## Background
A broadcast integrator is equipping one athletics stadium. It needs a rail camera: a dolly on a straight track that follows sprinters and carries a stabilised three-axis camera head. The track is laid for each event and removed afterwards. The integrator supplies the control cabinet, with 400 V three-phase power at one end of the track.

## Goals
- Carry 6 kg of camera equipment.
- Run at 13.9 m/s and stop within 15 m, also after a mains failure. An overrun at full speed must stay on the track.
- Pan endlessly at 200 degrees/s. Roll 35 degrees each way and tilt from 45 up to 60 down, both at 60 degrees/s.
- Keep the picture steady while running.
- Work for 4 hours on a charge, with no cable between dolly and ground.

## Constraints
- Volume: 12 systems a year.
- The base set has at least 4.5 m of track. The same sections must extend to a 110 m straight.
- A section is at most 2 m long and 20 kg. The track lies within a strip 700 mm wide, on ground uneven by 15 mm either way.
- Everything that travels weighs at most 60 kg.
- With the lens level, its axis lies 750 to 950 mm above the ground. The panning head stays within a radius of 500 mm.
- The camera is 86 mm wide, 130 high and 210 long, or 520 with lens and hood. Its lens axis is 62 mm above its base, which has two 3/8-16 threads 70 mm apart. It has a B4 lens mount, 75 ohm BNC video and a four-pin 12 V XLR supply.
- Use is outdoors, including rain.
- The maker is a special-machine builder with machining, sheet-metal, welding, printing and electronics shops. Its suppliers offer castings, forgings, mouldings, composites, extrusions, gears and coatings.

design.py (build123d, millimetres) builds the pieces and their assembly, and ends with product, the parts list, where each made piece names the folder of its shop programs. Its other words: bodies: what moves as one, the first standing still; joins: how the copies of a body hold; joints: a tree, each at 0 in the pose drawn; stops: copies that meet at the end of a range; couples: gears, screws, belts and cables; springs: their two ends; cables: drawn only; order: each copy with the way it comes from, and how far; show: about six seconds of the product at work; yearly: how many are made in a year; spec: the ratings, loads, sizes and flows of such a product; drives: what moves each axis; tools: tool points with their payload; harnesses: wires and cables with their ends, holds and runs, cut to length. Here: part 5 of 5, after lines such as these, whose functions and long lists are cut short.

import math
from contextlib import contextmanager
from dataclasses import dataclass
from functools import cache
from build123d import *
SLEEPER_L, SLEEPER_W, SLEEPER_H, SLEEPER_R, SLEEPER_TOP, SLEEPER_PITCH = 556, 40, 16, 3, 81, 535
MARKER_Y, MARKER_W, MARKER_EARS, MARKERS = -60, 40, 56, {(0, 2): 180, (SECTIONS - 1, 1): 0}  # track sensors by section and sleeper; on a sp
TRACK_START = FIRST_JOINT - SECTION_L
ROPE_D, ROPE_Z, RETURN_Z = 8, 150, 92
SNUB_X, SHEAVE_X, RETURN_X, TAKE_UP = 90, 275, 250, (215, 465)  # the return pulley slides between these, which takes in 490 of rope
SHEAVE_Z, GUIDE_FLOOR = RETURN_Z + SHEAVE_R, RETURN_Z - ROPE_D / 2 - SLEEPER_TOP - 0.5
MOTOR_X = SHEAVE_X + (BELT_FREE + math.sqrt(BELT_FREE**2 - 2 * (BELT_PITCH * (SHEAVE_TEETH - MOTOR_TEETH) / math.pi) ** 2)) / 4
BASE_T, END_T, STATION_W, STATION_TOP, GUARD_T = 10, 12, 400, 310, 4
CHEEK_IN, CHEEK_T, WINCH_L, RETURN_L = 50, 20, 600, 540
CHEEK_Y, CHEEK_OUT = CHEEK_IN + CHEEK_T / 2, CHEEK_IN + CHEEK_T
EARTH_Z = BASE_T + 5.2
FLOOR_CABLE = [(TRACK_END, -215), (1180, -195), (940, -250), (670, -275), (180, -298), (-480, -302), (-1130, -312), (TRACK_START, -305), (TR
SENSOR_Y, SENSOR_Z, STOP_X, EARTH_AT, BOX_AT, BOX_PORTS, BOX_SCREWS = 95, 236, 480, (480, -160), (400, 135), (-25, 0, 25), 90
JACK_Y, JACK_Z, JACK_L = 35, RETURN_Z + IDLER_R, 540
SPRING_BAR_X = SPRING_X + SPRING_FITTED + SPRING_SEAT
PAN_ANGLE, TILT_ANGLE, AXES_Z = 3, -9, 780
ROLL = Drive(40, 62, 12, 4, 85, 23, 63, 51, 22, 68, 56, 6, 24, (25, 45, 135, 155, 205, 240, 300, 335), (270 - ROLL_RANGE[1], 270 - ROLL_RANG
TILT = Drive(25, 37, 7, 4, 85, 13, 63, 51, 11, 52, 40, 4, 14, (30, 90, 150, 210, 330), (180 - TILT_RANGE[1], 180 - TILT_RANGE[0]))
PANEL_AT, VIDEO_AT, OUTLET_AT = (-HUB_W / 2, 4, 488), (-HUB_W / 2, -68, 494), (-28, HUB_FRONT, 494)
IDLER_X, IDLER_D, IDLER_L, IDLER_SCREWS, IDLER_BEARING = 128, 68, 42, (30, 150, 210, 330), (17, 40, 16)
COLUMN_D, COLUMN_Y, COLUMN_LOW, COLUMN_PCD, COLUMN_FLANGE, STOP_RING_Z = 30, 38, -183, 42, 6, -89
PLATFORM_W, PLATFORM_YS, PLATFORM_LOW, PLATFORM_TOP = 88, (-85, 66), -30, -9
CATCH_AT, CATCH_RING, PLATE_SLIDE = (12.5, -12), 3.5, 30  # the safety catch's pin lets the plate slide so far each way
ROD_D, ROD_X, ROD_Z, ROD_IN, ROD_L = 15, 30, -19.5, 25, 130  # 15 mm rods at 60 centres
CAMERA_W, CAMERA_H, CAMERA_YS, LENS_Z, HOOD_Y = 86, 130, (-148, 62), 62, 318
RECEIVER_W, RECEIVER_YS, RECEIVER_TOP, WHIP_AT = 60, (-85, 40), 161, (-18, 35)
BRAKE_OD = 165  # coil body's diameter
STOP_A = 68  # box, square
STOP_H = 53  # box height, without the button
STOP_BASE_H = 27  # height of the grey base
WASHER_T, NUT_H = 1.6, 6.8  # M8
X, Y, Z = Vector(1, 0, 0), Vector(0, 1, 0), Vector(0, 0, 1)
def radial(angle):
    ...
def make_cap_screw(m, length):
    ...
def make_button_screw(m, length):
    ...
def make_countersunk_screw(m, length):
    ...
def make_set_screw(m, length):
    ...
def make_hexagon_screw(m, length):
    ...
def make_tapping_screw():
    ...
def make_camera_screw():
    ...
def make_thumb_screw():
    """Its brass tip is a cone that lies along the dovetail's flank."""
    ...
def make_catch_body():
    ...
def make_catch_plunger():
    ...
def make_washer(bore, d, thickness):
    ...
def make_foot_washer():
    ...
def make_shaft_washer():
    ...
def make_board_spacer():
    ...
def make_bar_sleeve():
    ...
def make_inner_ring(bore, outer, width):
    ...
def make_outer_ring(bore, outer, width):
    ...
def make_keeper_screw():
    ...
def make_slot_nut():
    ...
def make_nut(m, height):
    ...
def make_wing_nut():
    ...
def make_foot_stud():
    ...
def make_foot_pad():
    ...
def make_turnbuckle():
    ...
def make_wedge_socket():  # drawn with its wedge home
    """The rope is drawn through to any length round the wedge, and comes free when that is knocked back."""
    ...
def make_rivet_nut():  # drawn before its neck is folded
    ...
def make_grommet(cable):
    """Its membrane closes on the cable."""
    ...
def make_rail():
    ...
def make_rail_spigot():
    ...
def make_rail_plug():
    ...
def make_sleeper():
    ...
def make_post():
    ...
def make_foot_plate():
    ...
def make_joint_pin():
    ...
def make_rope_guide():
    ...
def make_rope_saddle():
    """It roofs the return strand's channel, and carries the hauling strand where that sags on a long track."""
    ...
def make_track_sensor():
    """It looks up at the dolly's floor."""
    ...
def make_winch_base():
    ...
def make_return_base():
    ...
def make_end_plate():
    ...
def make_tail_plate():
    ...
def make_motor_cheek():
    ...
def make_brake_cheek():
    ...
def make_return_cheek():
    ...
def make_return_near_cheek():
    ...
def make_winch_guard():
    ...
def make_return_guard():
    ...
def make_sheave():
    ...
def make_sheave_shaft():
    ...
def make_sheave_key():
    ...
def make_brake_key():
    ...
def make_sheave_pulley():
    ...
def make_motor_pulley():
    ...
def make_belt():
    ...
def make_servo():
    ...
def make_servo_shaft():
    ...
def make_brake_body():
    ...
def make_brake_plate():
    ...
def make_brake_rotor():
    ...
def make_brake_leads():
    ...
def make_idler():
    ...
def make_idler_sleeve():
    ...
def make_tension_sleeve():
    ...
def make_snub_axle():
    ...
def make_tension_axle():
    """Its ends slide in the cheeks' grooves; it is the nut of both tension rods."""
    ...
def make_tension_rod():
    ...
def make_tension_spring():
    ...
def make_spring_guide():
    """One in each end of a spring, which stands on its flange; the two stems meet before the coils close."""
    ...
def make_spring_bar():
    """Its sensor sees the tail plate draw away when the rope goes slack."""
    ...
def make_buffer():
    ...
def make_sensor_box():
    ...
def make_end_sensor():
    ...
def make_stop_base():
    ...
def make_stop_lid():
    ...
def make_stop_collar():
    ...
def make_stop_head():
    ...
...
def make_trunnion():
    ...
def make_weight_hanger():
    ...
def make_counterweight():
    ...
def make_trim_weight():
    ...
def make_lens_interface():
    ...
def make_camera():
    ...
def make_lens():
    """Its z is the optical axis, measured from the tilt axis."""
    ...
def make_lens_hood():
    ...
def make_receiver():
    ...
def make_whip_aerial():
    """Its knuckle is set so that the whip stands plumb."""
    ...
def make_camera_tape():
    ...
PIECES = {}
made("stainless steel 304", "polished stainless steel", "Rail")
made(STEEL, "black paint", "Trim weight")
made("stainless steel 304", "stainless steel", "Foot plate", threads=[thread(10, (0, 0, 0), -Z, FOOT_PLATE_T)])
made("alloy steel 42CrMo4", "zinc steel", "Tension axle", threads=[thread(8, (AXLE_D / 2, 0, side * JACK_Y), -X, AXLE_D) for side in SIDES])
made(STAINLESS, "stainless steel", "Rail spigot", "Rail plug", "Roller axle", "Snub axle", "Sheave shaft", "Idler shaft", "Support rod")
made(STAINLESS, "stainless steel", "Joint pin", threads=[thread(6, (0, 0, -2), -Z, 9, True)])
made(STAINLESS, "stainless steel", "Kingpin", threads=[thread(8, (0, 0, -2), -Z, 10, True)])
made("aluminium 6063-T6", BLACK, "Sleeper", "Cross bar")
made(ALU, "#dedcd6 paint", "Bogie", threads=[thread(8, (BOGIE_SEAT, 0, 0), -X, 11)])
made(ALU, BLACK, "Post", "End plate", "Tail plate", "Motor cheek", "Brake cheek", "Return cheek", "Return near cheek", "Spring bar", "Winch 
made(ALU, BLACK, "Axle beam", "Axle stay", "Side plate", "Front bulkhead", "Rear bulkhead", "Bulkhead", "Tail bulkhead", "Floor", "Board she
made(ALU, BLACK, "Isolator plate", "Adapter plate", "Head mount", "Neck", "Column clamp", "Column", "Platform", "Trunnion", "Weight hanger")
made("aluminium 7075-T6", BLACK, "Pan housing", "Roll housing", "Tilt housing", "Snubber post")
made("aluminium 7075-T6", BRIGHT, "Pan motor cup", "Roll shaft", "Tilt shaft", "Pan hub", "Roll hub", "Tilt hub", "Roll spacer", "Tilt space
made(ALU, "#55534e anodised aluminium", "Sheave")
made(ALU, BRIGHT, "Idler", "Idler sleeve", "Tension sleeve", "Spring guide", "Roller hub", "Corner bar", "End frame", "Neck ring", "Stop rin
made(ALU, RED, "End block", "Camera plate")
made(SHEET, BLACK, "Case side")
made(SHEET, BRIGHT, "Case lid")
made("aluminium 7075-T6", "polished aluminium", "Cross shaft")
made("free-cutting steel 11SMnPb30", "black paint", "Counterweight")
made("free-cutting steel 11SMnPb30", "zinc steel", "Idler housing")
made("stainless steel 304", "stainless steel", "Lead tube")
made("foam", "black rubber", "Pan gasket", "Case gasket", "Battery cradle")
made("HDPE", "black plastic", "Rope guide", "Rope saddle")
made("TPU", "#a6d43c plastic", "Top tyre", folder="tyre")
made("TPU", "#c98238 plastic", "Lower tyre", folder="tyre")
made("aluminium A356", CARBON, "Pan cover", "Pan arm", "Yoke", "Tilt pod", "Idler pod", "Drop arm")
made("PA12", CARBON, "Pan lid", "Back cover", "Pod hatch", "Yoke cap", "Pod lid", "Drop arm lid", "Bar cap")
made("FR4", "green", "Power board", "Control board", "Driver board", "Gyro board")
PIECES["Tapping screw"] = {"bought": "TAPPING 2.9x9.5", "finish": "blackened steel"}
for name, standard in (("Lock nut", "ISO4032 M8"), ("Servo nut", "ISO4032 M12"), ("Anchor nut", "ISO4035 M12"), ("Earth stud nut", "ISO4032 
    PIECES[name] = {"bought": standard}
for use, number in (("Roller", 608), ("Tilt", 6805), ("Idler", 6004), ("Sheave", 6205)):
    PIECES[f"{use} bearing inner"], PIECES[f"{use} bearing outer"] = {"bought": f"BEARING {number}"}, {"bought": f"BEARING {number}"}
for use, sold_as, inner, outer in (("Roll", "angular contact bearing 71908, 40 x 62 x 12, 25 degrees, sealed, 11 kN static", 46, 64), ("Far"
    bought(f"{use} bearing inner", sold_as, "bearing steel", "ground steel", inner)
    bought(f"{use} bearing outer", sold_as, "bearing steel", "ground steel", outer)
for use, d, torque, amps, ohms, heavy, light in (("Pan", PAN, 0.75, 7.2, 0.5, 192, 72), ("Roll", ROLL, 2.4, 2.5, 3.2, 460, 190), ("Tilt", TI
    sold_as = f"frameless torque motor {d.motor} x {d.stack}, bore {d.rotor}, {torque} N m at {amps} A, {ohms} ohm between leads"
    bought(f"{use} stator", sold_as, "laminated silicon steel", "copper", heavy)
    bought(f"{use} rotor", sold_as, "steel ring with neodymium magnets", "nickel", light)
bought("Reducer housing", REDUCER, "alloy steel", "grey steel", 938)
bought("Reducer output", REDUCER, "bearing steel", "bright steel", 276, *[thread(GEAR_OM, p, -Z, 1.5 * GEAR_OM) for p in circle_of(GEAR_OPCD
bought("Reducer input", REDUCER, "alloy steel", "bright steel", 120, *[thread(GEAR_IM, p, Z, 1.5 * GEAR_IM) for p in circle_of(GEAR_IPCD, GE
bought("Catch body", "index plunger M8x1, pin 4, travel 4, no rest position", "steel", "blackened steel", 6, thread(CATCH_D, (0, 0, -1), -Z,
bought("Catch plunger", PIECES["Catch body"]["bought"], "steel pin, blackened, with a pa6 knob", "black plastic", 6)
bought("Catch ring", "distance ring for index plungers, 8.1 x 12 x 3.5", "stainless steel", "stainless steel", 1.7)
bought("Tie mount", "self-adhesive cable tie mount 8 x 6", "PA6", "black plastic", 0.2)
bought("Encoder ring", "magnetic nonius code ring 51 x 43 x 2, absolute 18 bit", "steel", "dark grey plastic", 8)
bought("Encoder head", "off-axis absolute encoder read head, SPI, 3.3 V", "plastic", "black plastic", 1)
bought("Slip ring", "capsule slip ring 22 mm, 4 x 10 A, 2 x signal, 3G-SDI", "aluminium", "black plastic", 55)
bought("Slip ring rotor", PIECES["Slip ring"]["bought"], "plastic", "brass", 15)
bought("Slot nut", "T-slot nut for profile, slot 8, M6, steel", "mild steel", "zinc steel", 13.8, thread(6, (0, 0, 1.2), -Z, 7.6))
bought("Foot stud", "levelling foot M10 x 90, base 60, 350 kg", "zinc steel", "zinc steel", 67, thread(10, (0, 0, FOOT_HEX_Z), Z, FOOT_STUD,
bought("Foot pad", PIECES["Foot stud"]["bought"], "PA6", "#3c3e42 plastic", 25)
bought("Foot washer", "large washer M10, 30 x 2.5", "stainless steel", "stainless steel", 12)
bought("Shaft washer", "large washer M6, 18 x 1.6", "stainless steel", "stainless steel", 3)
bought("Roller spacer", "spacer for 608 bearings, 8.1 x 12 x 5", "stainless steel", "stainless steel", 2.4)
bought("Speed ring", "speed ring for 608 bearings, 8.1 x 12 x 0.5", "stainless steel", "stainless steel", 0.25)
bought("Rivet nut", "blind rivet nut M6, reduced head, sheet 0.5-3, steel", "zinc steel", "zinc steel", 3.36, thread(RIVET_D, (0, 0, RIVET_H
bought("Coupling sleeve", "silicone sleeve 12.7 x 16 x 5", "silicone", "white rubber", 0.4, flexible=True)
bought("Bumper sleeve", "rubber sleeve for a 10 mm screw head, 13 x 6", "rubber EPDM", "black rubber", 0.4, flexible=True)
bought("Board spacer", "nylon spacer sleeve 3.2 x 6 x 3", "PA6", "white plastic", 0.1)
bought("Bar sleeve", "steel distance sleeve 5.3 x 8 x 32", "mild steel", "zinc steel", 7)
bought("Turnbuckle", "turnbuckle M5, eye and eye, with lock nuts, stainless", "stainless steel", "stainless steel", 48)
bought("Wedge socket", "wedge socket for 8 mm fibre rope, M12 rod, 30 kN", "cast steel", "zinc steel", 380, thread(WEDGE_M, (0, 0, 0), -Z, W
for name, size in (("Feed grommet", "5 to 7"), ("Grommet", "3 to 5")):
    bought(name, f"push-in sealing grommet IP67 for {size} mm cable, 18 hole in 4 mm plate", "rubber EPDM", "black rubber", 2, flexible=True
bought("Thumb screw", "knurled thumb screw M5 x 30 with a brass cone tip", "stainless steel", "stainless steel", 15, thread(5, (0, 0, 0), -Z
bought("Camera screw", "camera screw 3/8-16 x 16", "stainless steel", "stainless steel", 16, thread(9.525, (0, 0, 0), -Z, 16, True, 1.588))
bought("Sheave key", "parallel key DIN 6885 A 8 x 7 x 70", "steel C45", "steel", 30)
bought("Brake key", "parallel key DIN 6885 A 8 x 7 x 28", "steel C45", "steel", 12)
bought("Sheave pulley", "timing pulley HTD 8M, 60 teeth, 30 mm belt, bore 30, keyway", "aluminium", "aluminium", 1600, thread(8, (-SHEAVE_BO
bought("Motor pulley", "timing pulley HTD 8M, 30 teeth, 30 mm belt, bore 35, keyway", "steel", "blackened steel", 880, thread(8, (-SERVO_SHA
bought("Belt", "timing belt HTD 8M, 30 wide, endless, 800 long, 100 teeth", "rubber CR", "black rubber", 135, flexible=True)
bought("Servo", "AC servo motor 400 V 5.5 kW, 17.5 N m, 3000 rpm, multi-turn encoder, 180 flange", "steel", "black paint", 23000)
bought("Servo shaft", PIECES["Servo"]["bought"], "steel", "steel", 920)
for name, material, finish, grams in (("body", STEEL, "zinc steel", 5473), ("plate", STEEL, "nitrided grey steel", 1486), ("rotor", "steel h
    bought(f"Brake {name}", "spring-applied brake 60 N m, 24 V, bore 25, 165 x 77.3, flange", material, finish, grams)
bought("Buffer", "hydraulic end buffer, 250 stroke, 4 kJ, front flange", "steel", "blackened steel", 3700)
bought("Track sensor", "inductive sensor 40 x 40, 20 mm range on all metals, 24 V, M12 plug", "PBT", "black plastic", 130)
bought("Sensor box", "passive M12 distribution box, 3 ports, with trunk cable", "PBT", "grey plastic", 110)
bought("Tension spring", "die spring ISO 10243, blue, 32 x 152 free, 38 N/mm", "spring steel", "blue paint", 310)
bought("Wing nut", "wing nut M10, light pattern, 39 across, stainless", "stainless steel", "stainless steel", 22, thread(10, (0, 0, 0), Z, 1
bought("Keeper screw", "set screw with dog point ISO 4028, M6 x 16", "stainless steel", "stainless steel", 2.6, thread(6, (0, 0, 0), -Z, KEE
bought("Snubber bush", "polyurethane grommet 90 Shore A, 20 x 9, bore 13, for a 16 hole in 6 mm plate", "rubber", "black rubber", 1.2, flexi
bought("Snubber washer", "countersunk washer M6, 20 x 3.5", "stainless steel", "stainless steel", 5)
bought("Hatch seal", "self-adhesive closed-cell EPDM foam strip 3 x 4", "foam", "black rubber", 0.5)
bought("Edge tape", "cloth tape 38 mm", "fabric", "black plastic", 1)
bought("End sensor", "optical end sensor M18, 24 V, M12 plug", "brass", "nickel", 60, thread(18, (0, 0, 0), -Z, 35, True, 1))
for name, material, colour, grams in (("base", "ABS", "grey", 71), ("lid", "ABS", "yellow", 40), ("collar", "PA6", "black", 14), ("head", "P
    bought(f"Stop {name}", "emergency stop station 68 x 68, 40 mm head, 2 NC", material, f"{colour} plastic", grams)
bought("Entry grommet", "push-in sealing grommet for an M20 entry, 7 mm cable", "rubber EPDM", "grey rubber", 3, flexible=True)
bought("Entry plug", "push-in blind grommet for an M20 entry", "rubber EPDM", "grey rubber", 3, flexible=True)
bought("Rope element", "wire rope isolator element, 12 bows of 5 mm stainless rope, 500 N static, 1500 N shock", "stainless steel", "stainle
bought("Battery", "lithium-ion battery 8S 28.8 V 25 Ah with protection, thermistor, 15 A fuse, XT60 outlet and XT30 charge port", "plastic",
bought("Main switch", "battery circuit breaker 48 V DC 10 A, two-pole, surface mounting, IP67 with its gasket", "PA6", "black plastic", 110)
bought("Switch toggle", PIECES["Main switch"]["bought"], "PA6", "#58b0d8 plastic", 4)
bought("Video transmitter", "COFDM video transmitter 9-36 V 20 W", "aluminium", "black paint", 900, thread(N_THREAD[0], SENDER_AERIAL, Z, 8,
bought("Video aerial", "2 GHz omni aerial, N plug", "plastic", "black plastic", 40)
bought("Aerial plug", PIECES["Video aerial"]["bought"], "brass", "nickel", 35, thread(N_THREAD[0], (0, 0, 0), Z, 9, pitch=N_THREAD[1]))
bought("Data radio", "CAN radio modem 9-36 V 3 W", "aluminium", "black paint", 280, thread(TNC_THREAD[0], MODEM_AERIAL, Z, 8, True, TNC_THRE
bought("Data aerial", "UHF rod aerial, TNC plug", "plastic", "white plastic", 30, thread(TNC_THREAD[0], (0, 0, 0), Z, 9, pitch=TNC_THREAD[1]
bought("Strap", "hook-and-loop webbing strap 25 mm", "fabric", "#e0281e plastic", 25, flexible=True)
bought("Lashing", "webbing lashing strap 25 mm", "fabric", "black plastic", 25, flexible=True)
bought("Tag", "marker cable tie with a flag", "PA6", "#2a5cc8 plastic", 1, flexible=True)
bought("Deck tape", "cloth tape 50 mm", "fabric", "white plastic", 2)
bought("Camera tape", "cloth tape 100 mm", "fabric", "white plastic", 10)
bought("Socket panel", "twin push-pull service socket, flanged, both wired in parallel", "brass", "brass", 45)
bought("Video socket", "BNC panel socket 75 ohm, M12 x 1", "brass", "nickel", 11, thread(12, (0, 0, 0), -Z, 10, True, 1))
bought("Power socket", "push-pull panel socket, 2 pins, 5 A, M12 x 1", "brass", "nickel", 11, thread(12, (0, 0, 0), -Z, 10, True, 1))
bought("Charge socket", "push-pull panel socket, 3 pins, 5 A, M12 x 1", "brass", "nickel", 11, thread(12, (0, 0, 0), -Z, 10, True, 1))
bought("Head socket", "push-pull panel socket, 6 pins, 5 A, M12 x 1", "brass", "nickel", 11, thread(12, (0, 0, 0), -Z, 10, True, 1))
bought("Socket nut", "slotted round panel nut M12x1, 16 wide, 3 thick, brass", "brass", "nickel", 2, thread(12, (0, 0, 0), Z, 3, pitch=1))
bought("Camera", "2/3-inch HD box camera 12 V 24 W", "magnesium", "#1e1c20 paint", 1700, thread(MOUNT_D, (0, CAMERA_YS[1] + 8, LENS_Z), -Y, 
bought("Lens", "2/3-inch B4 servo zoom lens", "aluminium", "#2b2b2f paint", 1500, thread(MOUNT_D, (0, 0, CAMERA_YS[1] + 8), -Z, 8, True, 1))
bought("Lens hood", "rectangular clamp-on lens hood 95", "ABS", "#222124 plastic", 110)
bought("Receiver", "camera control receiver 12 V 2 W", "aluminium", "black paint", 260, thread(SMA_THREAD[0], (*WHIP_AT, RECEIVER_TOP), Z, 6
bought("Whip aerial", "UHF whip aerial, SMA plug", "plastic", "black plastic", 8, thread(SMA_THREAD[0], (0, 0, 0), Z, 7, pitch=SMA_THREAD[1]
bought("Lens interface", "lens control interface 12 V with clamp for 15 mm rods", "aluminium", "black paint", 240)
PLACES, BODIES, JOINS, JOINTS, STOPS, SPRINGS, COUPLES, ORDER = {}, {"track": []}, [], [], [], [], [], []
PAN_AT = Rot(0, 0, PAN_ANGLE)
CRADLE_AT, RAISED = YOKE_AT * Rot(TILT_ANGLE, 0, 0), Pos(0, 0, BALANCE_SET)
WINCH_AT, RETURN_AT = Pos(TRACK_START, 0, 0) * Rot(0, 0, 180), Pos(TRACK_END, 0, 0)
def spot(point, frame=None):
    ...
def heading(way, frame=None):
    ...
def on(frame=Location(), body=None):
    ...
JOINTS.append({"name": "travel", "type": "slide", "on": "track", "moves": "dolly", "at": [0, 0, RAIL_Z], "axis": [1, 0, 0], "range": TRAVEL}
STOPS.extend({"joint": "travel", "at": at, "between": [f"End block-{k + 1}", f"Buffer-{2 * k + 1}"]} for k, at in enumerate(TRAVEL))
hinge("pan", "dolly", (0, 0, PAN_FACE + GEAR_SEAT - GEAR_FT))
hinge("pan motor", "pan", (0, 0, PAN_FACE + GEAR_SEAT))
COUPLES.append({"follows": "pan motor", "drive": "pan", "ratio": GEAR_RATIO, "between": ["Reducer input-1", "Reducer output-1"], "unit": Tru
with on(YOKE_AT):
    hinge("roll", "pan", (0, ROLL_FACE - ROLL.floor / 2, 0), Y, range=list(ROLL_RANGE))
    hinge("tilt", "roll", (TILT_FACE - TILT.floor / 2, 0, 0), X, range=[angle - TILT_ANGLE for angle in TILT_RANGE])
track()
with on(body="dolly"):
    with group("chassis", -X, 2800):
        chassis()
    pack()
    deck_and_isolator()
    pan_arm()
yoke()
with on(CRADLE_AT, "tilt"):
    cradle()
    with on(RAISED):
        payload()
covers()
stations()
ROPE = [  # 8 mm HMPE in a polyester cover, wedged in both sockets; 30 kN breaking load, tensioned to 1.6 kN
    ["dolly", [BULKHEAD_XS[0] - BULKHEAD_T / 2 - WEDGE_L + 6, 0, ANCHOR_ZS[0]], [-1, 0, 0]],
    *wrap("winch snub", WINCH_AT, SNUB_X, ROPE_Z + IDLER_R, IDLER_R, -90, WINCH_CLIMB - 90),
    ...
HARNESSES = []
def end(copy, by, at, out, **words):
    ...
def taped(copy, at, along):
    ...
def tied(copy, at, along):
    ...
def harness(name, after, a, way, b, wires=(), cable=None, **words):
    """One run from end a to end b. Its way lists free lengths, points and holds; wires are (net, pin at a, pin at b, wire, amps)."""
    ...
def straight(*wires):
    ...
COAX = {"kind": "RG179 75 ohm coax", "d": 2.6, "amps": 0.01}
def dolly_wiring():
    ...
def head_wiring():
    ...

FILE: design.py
def camera_wiring():
    back = CAMERA_YS[0] - 7
    with on(PAN_AT):
        video, supply = end("Video socket-1", "BNC", Vector(VIDEO_AT) - X * 6, -X, exit=Z), end("Power socket-1", "push-pull 2", Vector(OUTLET_AT) + Y * 6, Y, after="Thumb screw-1")
    with on(CRADLE_AT * RAISED):
        harness("Camera video", None, video, [400, (-62, -25, -215), (-30, -5, -205), (-30, -32, -150), (-26, 10, -107), tied("Column-1", (-COLUMN_D / 2 - 1.5, COLUMN_Y, -67), Z), 192, (-30, 15, -38), (-46, -45, -36), tied("Support rod-1", (-ROD_X - 9, -120, ROD_Z), -Y), 185, (-48, -175, -18), (-48, -208, 0), (-34, -215, 38)],
                end("Camera-1", "BNC", (-24, back, 54), -Y), cable={**COAX, "kind": "red RG179 75 ohm coax"})
        harness("Camera supply", "Lens interface-1", supply, [530, (-30, 160, -255), (-28, 110, -215), (-20, 10, -200), (-14, -30, -150), (-14, 4, -100), tied("Column-1", radial(205) * (COLUMN_D / 2 + 2.2) + (0, COLUMN_Y, -52), Z), 155, (-18, 6, -38), (-28, -45, -38), tied("Support rod-1", (-ROD_X, -108, ROD_Z - 9.7), -Y), 195, (-32, -165, -36), (-34, -205, -38), (-26, -232, -2)],
                end("Camera-1", "XLR 4", (-22, back + 4, 26), -Y, after="Thumb screw-1"), [("+12V", 1, 4, "AWG22 silicone red", 2.5), ("GND", 2, 1, "AWG22 silicone black", 2.5)], cover="braid")
        harness("Receiver lead", None, end("Receiver-1", "push-pull 8", (-12, RECEIVER_YS[0] - 5, CAMERA_H + 18), -Y), [110, (4, -156, 138)], end("Camera-1", "push-pull 8", (30, back, 76), -Y, exit=Z), cable={"kind": "8-pin camera remote cable", "d": 3.5, "amps": 0.2})
        rear = PLATFORM_YS[0] + ROD_IN - ROD_L + 2
        harness("Interface lead", None, end("Lens interface-1", "lead", (8, rear, -42), -Y), [120, (14, -218, -22), (22, -218, 14)], end("Camera-1", "push-pull 4", (26, back, 34), -Y), cable={"kind": "4-pin accessory cable", "d": 3.5, "amps": 0.4})
        harness("Lens lead", None, end("Lens-1", "push-pull 12", (60, 92, 52), -Y), [210, (54, 20, 52), (54, -30, 42), (52, -72, 4), tied("Support rod-2", (ROD_X + 9.7, -120, ROD_Z), -Y), 70, (46, -146, -28)], end("Lens interface-1", "lead", (21, rear + 26, -42), X), cable={"kind": "12-pin lens cable", "d": 4, "amps": 0.3})


def station_wiring():
    """Each open-ended cable goes on to the winch cabinet."""
    def outside(y, d):
        return {"by": "open", "at": spot((WINCH_L + 400, y, d / 2 + 1), WINCH_AT), "out": heading(-X, WINCH_AT)}

    sensor = {"kind": "grey M12 sensor cable", "d": 6, "amps": 0.05}
    with on(WINCH_AT):
        y = CHEEK_OUT + 205
        harness("Servo power", None, end("Servo-1", "M23 4", (MOTOR_X + 105, y, SHEAVE_Z), X), [410], outside(y, 12), straight(("U", "brown", 12), ("V", "black", 12), ("W", "grey", 12), ("PE", "green-yellow", 0)), {"kind": "4x2.5 screened servo cable 600 V", "d": 12})
        y = CHEEK_OUT + 264
        harness("Servo encoder", None, end("Servo-1", "M12 8", (MOTOR_X + 75, y, SHEAVE_Z), X), [460], outside(y, 7), cable={"kind": "screened encoder cable", "d": 7, "amps": 0.2})
        x, y = EARTH_AT
        harness("Earth lead", "Earth stud nut-1", end("Earth stud nut-1", "ring M6", (x, y, EARTH_Z), X, row=Z), [525], outside(y, 5), [("PE", 1, 1, "4 mm2 green-yellow", 0)])
        y = -CHEEK_OUT - 45.8
        harness("Brake lead", None, end("Brake leads-1", "lead", (SHEAVE_X, y, SHEAVE_Z - BRAKE_OD / 2 - 15), -Z), [160, taped("Winch base-1", (SHEAVE_X + 110, y, BASE_T + 3), X), 635], outside(y, 6), straight(("BRAKE+", "brown", 2.1), ("BRAKE-", "blue", 2.1)), {"kind": "2x0.75 cable", "d": 6})
        harness("Stop lead", None, end("Stop collar-1", "screw", (STOP_X - 4, 0, STATION_TOP + GUARD_T + STOP_H - 10), -Z, row=Y, pitch=5), [140, (STOP_X + STOP_A / 2, 0, STATION_TOP + GUARD_T + STOP_BASE_H / 2), taped("Winch guard-1", (WINCH_L - 5, 0, STATION_TOP + GUARD_T + 3.5), X), 555], outside(0, 7),
                straight(("STOP1", "brown", 0.05), ("STOP1 BACK", "white", 0.05), ("STOP2", "blue", 0.05), ("STOP2 BACK", "black", 0.05)), {"kind": "4x0.75 cable", "d": 7})
        harness("Winch end sensor", None, end("End sensor-1", "M12 4", (35, SENSOR_Y, SENSOR_Z), X), [390, (150, 125, 215), (220, 140, 100), taped("Winch base-1", (340, 140, BASE_T + 3), X), 700], outside(140, 6), cable=sensor)
    markers = []
    for k, frame in enumerate(PLACES["Track sensor"]):
        with on(frame):
            markers.append((end(f"Track sensor-{k + 1}", "M12 4", (MARKER_W / 2 + 10, 0, 12), X), [tuple(spot(p)) for p in ((130, 0, 0), (250, 0, 4 - SLEEPER_TOP))]))
    beside = STATION_W / 2 + 15
    harness("Winch track sensor", None, markers[0][0], [2155, *markers[0][1], (TRACK_START + 300, beside, 4), (TRACK_START - WINCH_L, beside, 4)], outside(-beside, 6), cable=sensor, dressed=True)
    with on(RETURN_AT):
        x, y = BOX_AT
        ports = [end("Sensor box-1", "M12 4", (x + port, y, BASE_T + 26), Z, keyed="numbered sleeves") for port in BOX_PORTS]
        harness("Return end sensor", None, end("End sensor-2", "M12 4", (35, SENSOR_Y, SENSOR_Z), X), [400, (200, 115, 228), (340, y, 170)], ports[0], cable=sensor)
        harness("Slack sensor", None, end("End sensor-3", "M12 4", (SPRING_BAR_X + 35, 0, JACK_Z), X), [550, (SPRING_BAR_X + 125, 55, JACK_Z), (SPRING_BAR_X + 60, 125, JACK_Z), (x + 80, y, JACK_Z)], ports[2], cable=sensor)
        rise = [tuple(spot(p)) for p in ((-300, beside, 4), (200, beside, 4), (x - 70, beside, 110), (x - 8, y + 30, 150))]
        trunk, turn = end("Sensor box-1", "lead", (x + 52, y, BASE_T + 11), X), [tuple(spot(p)) for p in ((RETURN_L + 20, y, BASE_T + 4), (RETURN_L + 130, 60, 4), (RETURN_L + 110, -180, 4), (300, -300, 4))]
    harness("Return track sensor", None, markers[1][0], [1685, *markers[1][1], *rise], ports[1], cable=sensor, dressed=True)
    harness("Sensor trunk", None, trunk, [7390, *turn, *[(x, y, 4) for x, y in FLOOR_CABLE]], outside(190, 6), cable={**sensor, "kind": "grey 5-core sensor cable", "amps": 0.15}, dressed=True)


dolly_wiring()
head_wiring()
camera_wiring()
station_wiring()


if __name__ == "__main__":
    assembly = Compound(children=[
        *[at * make_sleeper() for at in PLACES["Sleeper"]],  # Sleeper
        *[at * make_slot_nut() for at in PLACES["Slot nut"]],  # Slot nut
        *[at * make_foot_plate() for at in PLACES["Foot plate"]],  # Foot plate
        *[at * make_foot_stud() for at in PLACES["Foot stud"]],  # Foot stud
        *[at * make_foot_pad() for at in PLACES["Foot pad"]],  # Foot pad
        *[at * make_foot_washer() for at in PLACES["Foot washer"]],  # Foot washer
        *[at * make_wing_nut() for at in PLACES["Wing nut"]],  # Wing nut
        *[at * make_rope_guide() for at in PLACES["Rope guide"]],  # Rope guide
        *[at * make_rope_saddle() for at in PLACES["Rope saddle"]],  # Rope saddle
        *[at * make_shaft_washer() for at in PLACES["Shaft washer"]],  # Shaft washer
        *[at * make_button_screw(6, 40) for at in PLACES["Button screw M6x40"]],  # Button screw M6x40
        *[at * make_track_sensor() for at in PLACES["Track sensor"]],  # Track sensor
        *[at * make_cap_screw(6, 16) for at in PLACES["Cap screw M6x16"]],  # Cap screw M6x16
        *[at * make_joint_pin() for at in PLACES["Joint pin"]],  # Joint pin
        *[at * make_rail() for at in PLACES["Rail"]],  # Rail
        *[at * make_rivet_nut() for at in PLACES["Rivet nut"]],  # Rivet nut
        *[at * make_post() for at in PLACES["Post"]],  # Post
        *[at * make_cap_screw(6, 40) for at in PLACES["Cap screw M6x40"]],  # Cap screw M6x40
        *[at * make_rail_spigot() for at in PLACES["Rail spigot"]],  # Rail spigot
        *[at * make_turnbuckle() for at in PLACES["Turnbuckle"]],  # Turnbuckle
        *[at * make_side_plate() for at in PLACES["Side plate"]],  # Side plate
        *[at * make_cross_shaft() for at in PLACES["Cross shaft"]],  # Cross shaft
        *[at * make_axle_beam() for at in PLACES["Axle beam"]],  # Axle beam
        *[at * make_end_block() for at in PLACES["End block"]],  # End block
        *[at * make_cap_screw(8, 35) for at in PLACES["Cap screw M8x35"]],  # Cap screw M8x35
        *[at * make_bogie() for at in PLACES["Bogie"]],  # Bogie
        *[at * make_roller_hub() for at in PLACES["Roller hub"]],  # Roller hub
        *[at * make_tyre() for at in PLACES["Top tyre"]],  # Top tyre
        *[at * make_outer_ring(8, 22, 7) for at in PLACES["Roller bearing outer"]],  # Roller bearing outer
        *[at * make_inner_ring(8, 22, 7) for at in PLACES["Roller bearing inner"]],  # Roller bearing inner
        *[at * make_washer(8.1, 12, 0.5) for at in PLACES["Speed ring"]],  # Speed ring
        *[at * make_washer(8.1, 12, 5) for at in PLACES["Roller spacer"]],  # Roller spacer
        *[at * make_roller_axle() for at in PLACES["Roller axle"]],  # Roller axle
        *[at * make_button_screw(4, 10) for at in PLACES["Button screw M4x10"]],  # Button screw M4x10
        *[at * make_tyre() for at in PLACES["Lower tyre"]],  # Lower tyre
        *[at * make_kingpin() for at in PLACES["Kingpin"]],  # Kingpin
        *[at * make_keeper_screw() for at in PLACES["Keeper screw"]],  # Keeper screw
        *[at * make_button_screw(6, 12) for at in PLACES["Button screw M6x12"]],  # Button screw M6x12
        *[at * make_axle_stay() for at in PLACES["Axle stay"]],  # Axle stay
        PLACES["Front bulkhead"][0] * make_front_bulkhead(),  # Front bulkhead-1
        *[at * make_cap_screw(8, 120) for at in PLACES["Cap screw M8x120"]],  # Cap screw M8x120
        *[at * make_wedge_socket() for at in PLACES["Wedge socket"]],  # Wedge socket
        *[at * make_nut(12, 6) for at in PLACES["Anchor nut"]],  # Anchor nut
        PLACES["Tail bulkhead"][0] * make_tail_bulkhead(),  # Tail bulkhead-1
        *[at * make_cap_screw(8, 30) for at in PLACES["Cap screw M8x30"]],  # Cap screw M8x30
        PLACES["Rear bulkhead"][0] * make_rear_bulkhead(),  # Rear bulkhead-1
        *[at * make_bulkhead() for at in PLACES["Bulkhead"]],  # Bulkhead
        PLACES["Board shelf"][0] * make_board_shelf(),  # Board shelf-1
        *[at * make_board_spacer() for at in PLACES["Board spacer"]],  # Board spacer
        PLACES["Power board"][0] * make_power_board(),  # Power board-1
        *[at * make_button_screw(3, 12) for at in PLACES["Button screw M3x12"]],  # Button screw M3x12
        *[at * make_button_screw(5, 16) for at in PLACES["Button screw M5x16"]],  # Button screw M5x16
        PLACES["Floor"][0] * make_floor(),  # Floor-1
        *[at * make_button_screw(5, 12) for at in PLACES["Button screw M5x12"]],  # Button screw M5x12
        PLACES["Pack tray"][0] * make_pack_tray(),  # Pack tray-1
        PLACES["Feed grommet"][0] * make_grommet(7),  # Feed grommet-1
        *[at * make_grommet(5) for at in PLACES["Grommet"]],  # Grommet
        *[at * make_case_side() for at in PLACES["Case side"]],  # Case side
        *[at * make_corner_bar() for at in PLACES["Corner bar"]],  # Corner bar
        *[at * make_countersunk_screw(4, 16) for at in PLACES["Countersunk screw M4x16"]],  # Countersunk screw M4x16
        *[at * make_countersunk_screw(5, 16) for at in PLACES["Countersunk screw M5x16"]],  # Countersunk screw M5x16
        PLACES["Battery cradle"][0] * make_battery_cradle(),  # Battery cradle-1
        PLACES["Case end"][0] * make_case_end(),  # Case end-1
        *[at * make_end_frame() for at in PLACES["End frame"]],  # End frame
        *[at * make_button_screw(4, 8) for at in PLACES["Button screw M4x8"]],  # Button screw M4x8
        PLACES["Charge socket"][0] * make_panel_socket(),  # Charge socket-1
        *[at * make_socket_nut() for at in PLACES["Socket nut"]],  # Socket nut
        PLACES["Switch end"][0] * make_switch_end(),  # Switch end-1
        PLACES["Main switch"][0] * make_main_switch(),  # Main switch-1
        PLACES["Switch toggle"][0] * make_switch_toggle(),  # Switch toggle-1
        *[at * make_button_screw(4, 16) for at in PLACES["Button screw M4x16"]],  # Button screw M4x16
        PLACES["Battery"][0] * make_battery(),  # Battery-1
        PLACES["Case lid"][0] * make_case_lid(),  # Case lid-1
        PLACES["Case gasket"][0] * make_case_gasket(),  # Case gasket-1
        *[at * make_button_screw(4, 12) for at in PLACES["Button screw M4x12"]],  # Button screw M4x12
        PLACES["Video transmitter"][0] * make_video_transmitter(),  # Video transmitter-1
        PLACES["Data radio"][0] * make_data_radio(),  # Data radio-1
        PLACES["Aerial plug"][0] * make_aerial_plug(),  # Aerial plug-1
        PLACES["Video aerial"][0] * make_video_aerial(),  # Video aerial-1
        PLACES["Data aerial"][0] * make_data_aerial(),  # Data aerial-1
        PLACES["Strap"][0] * make_strap(),  # Strap-1
        PLACES["Tag"][0] * make_tag(),  # Tag-1
        PLACES["Deck"][0] * make_deck(),  # Deck-1
        PLACES["Deck hatch"][0] * make_deck_hatch(),  # Deck hatch-1
        *[at * make_hatch_seal() for at in PLACES["Hatch seal"]],  # Hatch seal
        PLACES["Head socket"][0] * make_panel_socket(),  # Head socket-1
        *[at * make_cap_screw(5, 16) for at in PLACES["Cap screw M5x16"]],  # Cap screw M5x16
        PLACES["Lashing"][0] * make_lashing(),  # Lashing-1
        PLACES["Deck tape"][0] * make_deck_tape(),  # Deck tape-1
        PLACES["Edge tape"][0] * make_edge_tape(),  # Edge tape-1
        *[at * make_isolator_plate() for at in PLACES["Isolator plate"]],  # Isolator plate
        *[at * make_rope_element() for at in PLACES["Rope element"]],  # Rope element
        *[at * make_countersunk_screw(6, 16) for at in PLACES["Countersunk screw M6x16"]],  # Countersunk screw M6x16
        *[at * make_snubber_post() for at in PLACES["Snubber post"]],  # Snubber post
        *[at * make_snubber_bush() for at in PLACES["Snubber bush"]],  # Snubber bush
        *[at * make_snubber_washer() for at in PLACES["Snubber washer"]],  # Snubber washer
        *[at * make_countersunk_screw(6, 70) for at in PLACES["Countersunk screw M6x70"]],  # Countersunk screw M6x70
        PLACES["Pan housing"][0] * make_pan_housing(),  # Pan housing-1
        PLACES["Reducer housing"][0] * make_reducer_housing(),  # Reducer housing-1
        PLACES["Reducer output"][0] * make_reducer_output(),  # Reducer output-1
        PLACES["Reducer input"][0] * make_reducer_input(),  # Reducer input-1
        PLACES["Pan motor cup"][0] * make_pan_motor_cup(),  # Pan motor cup-1
        PLACES["Pan stator"][0] * make_pan_stator(),  # Pan stator-1
        *[at * make_cap_screw(3, 16) for at in PLACES["Cap screw M3x16"]],  # Cap screw M3x16
        PLACES["Pan hub"][0] * make_pan_hub(),  # Pan hub-1
        PLACES["Pan rotor"][0] * make_pan_rotor(),  # Pan rotor-1
        *[at * make_encoder_ring() for at in PLACES["Encoder ring"]],  # Encoder ring
        *[at * make_cap_screw(3, 10) for at in PLACES["Cap screw M3x10"]],  # Cap screw M3x10
        PLACES["Pan motor plate"][0] * make_pan_motor_plate(),  # Pan motor plate-1
        *[at * make_countersunk_screw(3, 8) for at in PLACES["Countersunk screw M3x8"]],  # Countersunk screw M3x8
        *[at * make_driver_board() for at in PLACES["Driver board"]],  # Driver board
        *[at * make_encoder_head() for at in PLACES["Encoder head"]],  # Encoder head
        *[at * make_button_screw(3, 8) for at in PLACES["Button screw M3x8"]],  # Button screw M3x8
        PLACES["Coupling sleeve"][0] * make_coupling_sleeve(),  # Coupling sleeve-1
        PLACES["Neck"][0] * make_neck(),  # Neck-1
        *[at * make_cap_screw(4, 50) for at in PLACES["Cap screw M4x50"]],  # Cap screw M4x50
        PLACES["Slip ring"][0] * make_slip_ring(),  # Slip ring-1
        PLACES["Slip ring rotor"][0] * make_slip_ring_rotor(),  # Slip ring rotor-1
        PLACES["Lead tube"][0] * make_lead_tube(),  # Lead tube-1
        PLACES["Set screw M6x20"][0] * make_set_screw(6, 20),  # Set screw M6x20-1
        PLACES["Neck ring"][0] * make_neck_ring(),  # Neck ring-1
        PLACES["Cap screw M5x8"][0] * make_cap_screw(5, 8),  # Cap screw M5x8-1
        PLACES["Adapter plate"][0] * make_adapter_plate(),  # Adapter plate-1
        PLACES["Head mount"][0] * make_head_mount(),  # Head mount-1
        *[at * make_cap_screw(5, 45) for at in PLACES["Cap screw M5x45"]],  # Cap screw M5x45
        PLACES["Pan cover"][0] * make_pan_cover(),  # Pan cover-1
        PLACES["Pan arm"][0] * make_pan_arm(),  # Pan arm-1
        PLACES["Socket panel"][0] * make_socket_panel(),  # Socket panel-1
        PLACES["Video socket"][0] * make_panel_socket(),  # Video socket-1
        PLACES["Power socket"][0] * make_panel_socket(),  # Power socket-1
        PLACES["Control board"][0] * make_control_board(),  # Control board-1
        *[at * make_button_screw(3, 6) for at in PLACES["Button screw M3x6"]],  # Button screw M3x6
        *[at * make_cap_screw(4, 12) for at in PLACES["Cap screw M4x12"]],  # Cap screw M4x12
        PLACES["Roll housing"][0] * make_roll_housing(),  # Roll housing-1
        *[at * make_cap_screw(6, 10) for at in PLACES["Cap screw M6x10"]],  # Cap screw M6x10
        *[at * make_bumper_sleeve() for at in PLACES["Bumper sleeve"]],  # Bumper sleeve
        PLACES["Roll stator"][0] * make_roll_stator(),  # Roll stator-1
        *[at * make_outer_ring(ROLL.bore, ROLL.outer, ROLL.width) for at in PLACES["Roll bearing outer"]],  # Roll bearing outer
        *[at * make_inner_ring(ROLL.bore, ROLL.outer, ROLL.width) for at in PLACES["Roll bearing inner"]],  # Roll bearing inner
        PLACES["Roll spacer"][0] * make_roll_spacer(),  # Roll spacer-1
        PLACES["Roll shaft"][0] * make_roll_shaft(),  # Roll shaft-1
        PLACES["Roll hub"][0] * make_roll_hub(),  # Roll hub-1
        PLACES["Roll rotor"][0] * make_roll_rotor(),  # Roll rotor-1
        *[at * make_motor_plate() for at in PLACES["Motor plate"]],  # Motor plate
        PLACES["Yoke"][0] * make_yoke(),  # Yoke-1
        *[at * make_tie_mount() for at in PLACES["Tie mount"]],  # Tie mount
        PLACES["Tilt pod"][0] * make_tilt_pod(),  # Tilt pod-1
        PLACES["Idler pod"][0] * make_idler_pod(),  # Idler pod-1
        PLACES["Idler housing"][0] * make_idler_housing(),  # Idler housing-1
        PLACES["Far bearing outer"][0] * make_outer_ring(*IDLER_BEARING),  # Far bearing outer-1
        PLACES["Far bearing inner"][0] * make_inner_ring(*IDLER_BEARING),  # Far bearing inner-1
        PLACES["Tilt housing"][0] * make_tilt_housing(),  # Tilt housing-1
        PLACES["Tilt stator"][0] * make_tilt_stator(),  # Tilt stator-1
        *[at * make_outer_ring(TILT.bore, TILT.outer, TILT.width) for at in PLACES["Tilt bearing outer"]],  # Tilt bearing outer
        *[at * make_inner_ring(TILT.bore, TILT.outer, TILT.width) for at in PLACES["Tilt bearing inner"]],  # Tilt bearing inner
        PLACES["Tilt spacer"][0] * make_tilt_spacer(),  # Tilt spacer-1
        PLACES["Tilt shaft"][0] * make_tilt_shaft(),  # Tilt shaft-1
        PLACES["Tilt hub"][0] * make_tilt_hub(),  # Tilt hub-1
        PLACES["Tilt rotor"][0] * make_tilt_rotor(),  # Tilt rotor-1
        *[at * make_washer(5.3, 10, 1) for at in PLACES["Yoke washer"]],  # Yoke washer
        *[at * make_cap_screw(5, 14) for at in PLACES["Cap screw M5x14"]],  # Cap screw M5x14
        PLACES["Drop arm"][0] * make_drop_arm(),  # Drop arm-1
        *[at * make_cap_screw(5, 12) for at in PLACES["Cap screw M5x12"]],  # Cap screw M5x12
        PLACES["Gyro board"][0] * make_gyro_board(),  # Gyro board-1
        PLACES["Cross bar"][0] * make_cross_bar(),  # Cross bar-1
        PLACES["Bar cap"][0] * make_bar_cap(),  # Bar cap-1
        *[at * make_tapping_screw() for at in PLACES["Tapping screw"]],  # Tapping screw
        PLACES["Column clamp"][0] * make_column_clamp(),  # Column clamp-1
        *[at * make_bar_sleeve() for at in PLACES["Bar sleeve"]],  # Bar sleeve
        PLACES["Drop arm lid"][0] * make_drop_arm_lid(),  # Drop arm lid-1
        *[at * make_button_screw(3, 10) for at in PLACES["Button screw M3x10"]],  # Button screw M3x10
        PLACES["Trunnion"][0] * make_trunnion(),  # Trunnion-1
        PLACES["Hexagon screw M8x25"][0] * make_hexagon_screw(8, 25),  # Hexagon screw M8x25-1
        PLACES["Idler shaft"][0] * make_idler_shaft(),  # Idler shaft-1
        PLACES["Platform"][0] * make_platform(),  # Platform-1
        PLACES["Column"][0] * make_column(),  # Column-1
        PLACES["Stop ring"][0] * make_stop_ring(),  # Stop ring-1
        PLACES["Set screw M5x6"][0] * make_set_screw(5, 6),  # Set screw M5x6-1
        PLACES["Weight hanger"][0] * make_weight_hanger(),  # Weight hanger-1
        PLACES["Counterweight"][0] * make_counterweight(),  # Counterweight-1
        PLACES["Cap screw M8x25"][0] * make_cap_screw(8, 25),  # Cap screw M8x25-1
        PLACES["Trim weight"][0] * make_trim_weight(),  # Trim weight-1
        *[at * make_countersunk_screw(5, 25) for at in PLACES["Countersunk screw M5x25"]],  # Countersunk screw M5x25
        *[at * make_support_rod() for at in PLACES["Support rod"]],  # Support rod
        PLACES["Lens interface"][0] * make_lens_interface(),  # Lens interface-1
        *[at * make_cap_screw(5, 20) for at in PLACES["Cap screw M5x20"]],  # Cap screw M5x20
        PLACES["Camera"][0] * make_camera(),  # Camera-1
        PLACES["Camera plate"][0] * make_camera_plate(),  # Camera plate-1
        *[at * make_camera_screw() for at in PLACES["Camera screw"]],  # Camera screw
        PLACES["Receiver"][0] * make_receiver(),  # Receiver-1
        PLACES["Whip aerial"][0] * make_whip_aerial(),  # Whip aerial-1
        PLACES["Camera tape"][0] * make_camera_tape(),  # Camera tape-1
        PLACES["Lens"][0] * make_lens(),  # Lens-1
        PLACES["Lens hood"][0] * make_lens_hood(),  # Lens hood-1
        *[at * make_thumb_screw() for at in PLACES["Thumb screw"]],  # Thumb screw
        PLACES["Catch body"][0] * make_catch_body(),  # Catch body-1

        PLACES["Catch plunger"][0] * make_catch_plunger(),  # Catch plunger-1
        PLACES["Catch ring"][0] * make_washer(8.1, 12, CATCH_RING),  # Catch ring-1
        PLACES["Pan gasket"][0] * make_pan_gasket(),  # Pan gasket-1
        PLACES["Pan lid"][0] * make_pan_lid(),  # Pan lid-1
        PLACES["Pod hatch"][0] * make_pod_hatch(),  # Pod hatch-1
        PLACES["Back cover"][0] * make_back_cover(),  # Back cover-1
        PLACES["Yoke cap"][0] * make_yoke_cap(),  # Yoke cap-1
        PLACES["Pod lid"][0] * make_pod_lid(),  # Pod lid-1
        *[at * make_rail_plug() for at in PLACES["Rail plug"]],  # Rail plug
        PLACES["Motor cheek"][0] * make_motor_cheek(),  # Motor cheek-1
        PLACES["Servo"][0] * make_servo(),  # Servo-1
        PLACES["Servo shaft"][0] * make_servo_shaft(),  # Servo shaft-1
        PLACES["Motor pulley"][0] * make_motor_pulley(),  # Motor pulley-1
        *[at * make_set_screw(8, 12) for at in PLACES["Set screw M8x12"]],  # Set screw M8x12
        *[at * make_cap_screw(12, 55) for at in PLACES["Cap screw M12x55"]],  # Cap screw M12x55
        *[at * make_washer(13, 24, 2.5) for at in PLACES["Servo washer"]],  # Servo washer
        *[at * make_nut(12, 10.8) for at in PLACES["Servo nut"]],  # Servo nut
        PLACES["Sheave shaft"][0] * make_sheave_shaft(),  # Sheave shaft-1
        PLACES["Sheave key"][0] * make_sheave_key(),  # Sheave key-1
        PLACES["Sheave"][0] * make_sheave(),  # Sheave-1
        PLACES["Sheave pulley"][0] * make_sheave_pulley(),  # Sheave pulley-1
        *[at * make_outer_ring(25, 52, 15) for at in PLACES["Sheave bearing outer"]],  # Sheave bearing outer
        *[at * make_inner_ring(25, 52, 15) for at in PLACES["Sheave bearing inner"]],  # Sheave bearing inner
        PLACES["Belt"][0] * make_belt(),  # Belt-1
        *[at * make_snub_axle() for at in PLACES["Snub axle"]],  # Snub axle
        *[at * make_idler() for at in PLACES["Idler"]],  # Idler
        *[at * make_outer_ring(20, 42, 12) for at in PLACES["Idler bearing outer"]],  # Idler bearing outer
        *[at * make_inner_ring(20, 42, 12) for at in PLACES["Idler bearing inner"]],  # Idler bearing inner
        *[at * make_idler_sleeve() for at in PLACES["Idler sleeve"]],  # Idler sleeve
        PLACES["Brake cheek"][0] * make_brake_cheek(),  # Brake cheek-1
        PLACES["Brake key"][0] * make_brake_key(),  # Brake key-1
        PLACES["Brake body"][0] * make_brake_body(),  # Brake body-1
        PLACES["Brake plate"][0] * make_brake_plate(),  # Brake plate-1
        PLACES["Brake leads"][0] * make_brake_leads(),  # Brake leads-1
        PLACES["Brake rotor"][0] * make_brake_rotor(),  # Brake rotor-1
        *[at * make_cap_screw(8, 90) for at in PLACES["Cap screw M8x90"]],  # Cap screw M8x90
        *[at * make_cap_screw(10, 35) for at in PLACES["Cap screw M10x35"]],  # Cap screw M10x35
        *[at * make_end_plate() for at in PLACES["End plate"]],  # End plate
        *[at * make_tail_plate() for at in PLACES["Tail plate"]],  # Tail plate
        PLACES["Winch base"][0] * make_winch_base(),  # Winch base-1
        *[at * make_countersunk_screw(8, 25) for at in PLACES["Countersunk screw M8x25"]],  # Countersunk screw M8x25
        *[at * make_countersunk_screw(6, 25) for at in PLACES["Countersunk screw M6x25"]],  # Countersunk screw M6x25
        *[at * make_buffer() for at in PLACES["Buffer"]],  # Buffer
        *[at * make_cap_screw(6, 20) for at in PLACES["Cap screw M6x20"]],  # Cap screw M6x20
        *[at * make_end_sensor() for at in PLACES["End sensor"]],  # End sensor
        *[at * make_nut(6, 5.2) for at in PLACES["Earth stud nut"]],  # Earth stud nut
        PLACES["Winch guard"][0] * make_winch_guard(),  # Winch guard-1
        PLACES["Return cheek"][0] * make_return_cheek(),  # Return cheek-1
        PLACES["Tension axle"][0] * make_tension_axle(),  # Tension axle-1
        *[at * make_tension_sleeve() for at in PLACES["Tension sleeve"]],  # Tension sleeve
        *[at * make_tension_rod() for at in PLACES["Tension rod"]],  # Tension rod
        *[at * make_nut(8, 6.8) for at in PLACES["Lock nut"]],  # Lock nut
        PLACES["Return near cheek"][0] * make_return_near_cheek(),  # Return near cheek-1
        PLACES["Return base"][0] * make_return_base(),  # Return base-1
        *[at * make_spring_guide() for at in PLACES["Spring guide"]],  # Spring guide
        *[at * make_tension_spring() for at in PLACES["Tension spring"]],  # Tension spring
        PLACES["Spring bar"][0] * make_spring_bar(),  # Spring bar-1
        *[at * make_washer(8.4, 16, WASHER_T) for at in PLACES["Rod washer"]],  # Rod washer
        PLACES["Sensor box"][0] * make_sensor_box(),  # Sensor box-1
        *[at * make_cap_screw(4, 30) for at in PLACES["Cap screw M4x30"]],  # Cap screw M4x30
        PLACES["Return guard"][0] * make_return_guard(),  # Return guard-1
        PLACES["Stop base"][0] * make_stop_base(),  # Stop base-1
        PLACES["Entry plug"][0] * make_entry_plug(),  # Entry plug-1
        PLACES["Entry grommet"][0] * make_entry_grommet(),  # Entry grommet-1
        PLACES["Stop lid"][0] * make_stop_lid(),  # Stop lid-1
        PLACES["Stop collar"][0] * make_stop_collar(),  # Stop collar-1
        PLACES["Stop head"][0] * make_stop_head(),  # Stop head-1
    ])

product = {
    "name": "Rail camera with stabilised head",
    "yearly": 12,
    "pieces": PIECES,
    "bodies": BODIES,
    "joins": JOINS,
    "joints": JOINTS,
    "couples": COUPLES,
    "stops": STOPS,
    "springs": SPRINGS,
    "drives": [
        # 17.5 N m (43.5 at peak) x 2 on a 100 mm radius; 13.9 m/s is 2655 rpm of the motor
        {"joint": "travel", "by": ["Servo-1", "Servo shaft-1"], "rated": 350, "peak": 870, "speed": 13900, "brake": True},
        {"joint": "pan", "by": ["Pan stator-1", "Pan rotor-1"], "rated": 14.5, "peak": 28, "speed": 200},
        # 7 A at peak take 22.4 V in the roll winding and 18.2 V in the tilt winding, which a nearly empty battery still gives
        {"joint": "roll", "by": ["Roll stator-1", "Roll rotor-1"], "rated": 2.4, "peak": 6.7, "speed": 60},
        {"joint": "tilt", "by": ["Tilt stator-1", "Tilt rotor-1"], "rated": 1.4, "peak": 4, "speed": 60},
    ],
    "tools": [{"on": "Camera plate-1", "at": [0, 0, AXES_Z], "payload_kg": 6}],
    # Supply rails:
    #   28.8 V, 10 A: battery > breaker > power board. From it, by 5 A fuse: slip ring > pan driver > controller > roll driver > tilt driver > gyro board;
    #                 the controller holds that bus to 5 A on average;
    #                 by 3 A fuse: video transmitter and data radio; by 3 A fuse: the 12 V converter.
    #   33.6 V, 4 A:  charge socket > the battery's own charge port.
    #   12 V, 3 A:    power board > slip ring > socket on the pan hub > camera, which feeds receiver, lens interface and lens.
    #   3.3 V, 0.5 A: one converter on each board of the head, for its processor, CAN, encoder head or gyro.
    #   Each head motor (pan 4 A, roll and tilt 2.5 A; 7.7 A and 7 A at peak) hangs on its own driver (8 A) by its three leads; its encoder head is soldered under that driver.
    #   400 V, 32 A and 24 V, 3 A: the winch cabinet, left out. Servo, encoder, brake, sensors, stop button and earth stud each have a cable to it.
    # The stop button and the slack sensor call a stop of category 1: the servo brakes at peak torque, then the brake drops, which alone gives 600 N if the mains fail.
    # The cabinet holds the speed to what that brake stops in the track that is left; the track sensors check its count against rope slip.
    "cables": [{"d": ROPE_D, "finish": "#d8323c plastic", "through": ROPE}],
    "harnesses": HARNESSES,
    "order": ORDER,
    "show": [
        {"move": {"travel": -1100, "pan": -55, "tilt": 12}, "seconds": 1.5},
        {"move": {"travel": 1300, "pan": 55, "roll": 8}, "seconds": 2.5},
        {"move": {"travel": 500, "pan": 170, "roll": -30, "tilt": 40}, "seconds": 1.5},
        {"move": {"travel": 0, "pan": 300, "roll": 25, "tilt": -30}, "seconds": 1.5},
        {"move": {"pan": 360, "roll": 0, "tilt": 0}, "seconds": 1},
    ],
    # An estimate: 45 kg that move, 42 kg of track, 85 kg of winch and 25 kg of return station
    "spec": {"grams": 197000, "volts": 28.8, "watts": 150, "run_hours": 4},
}
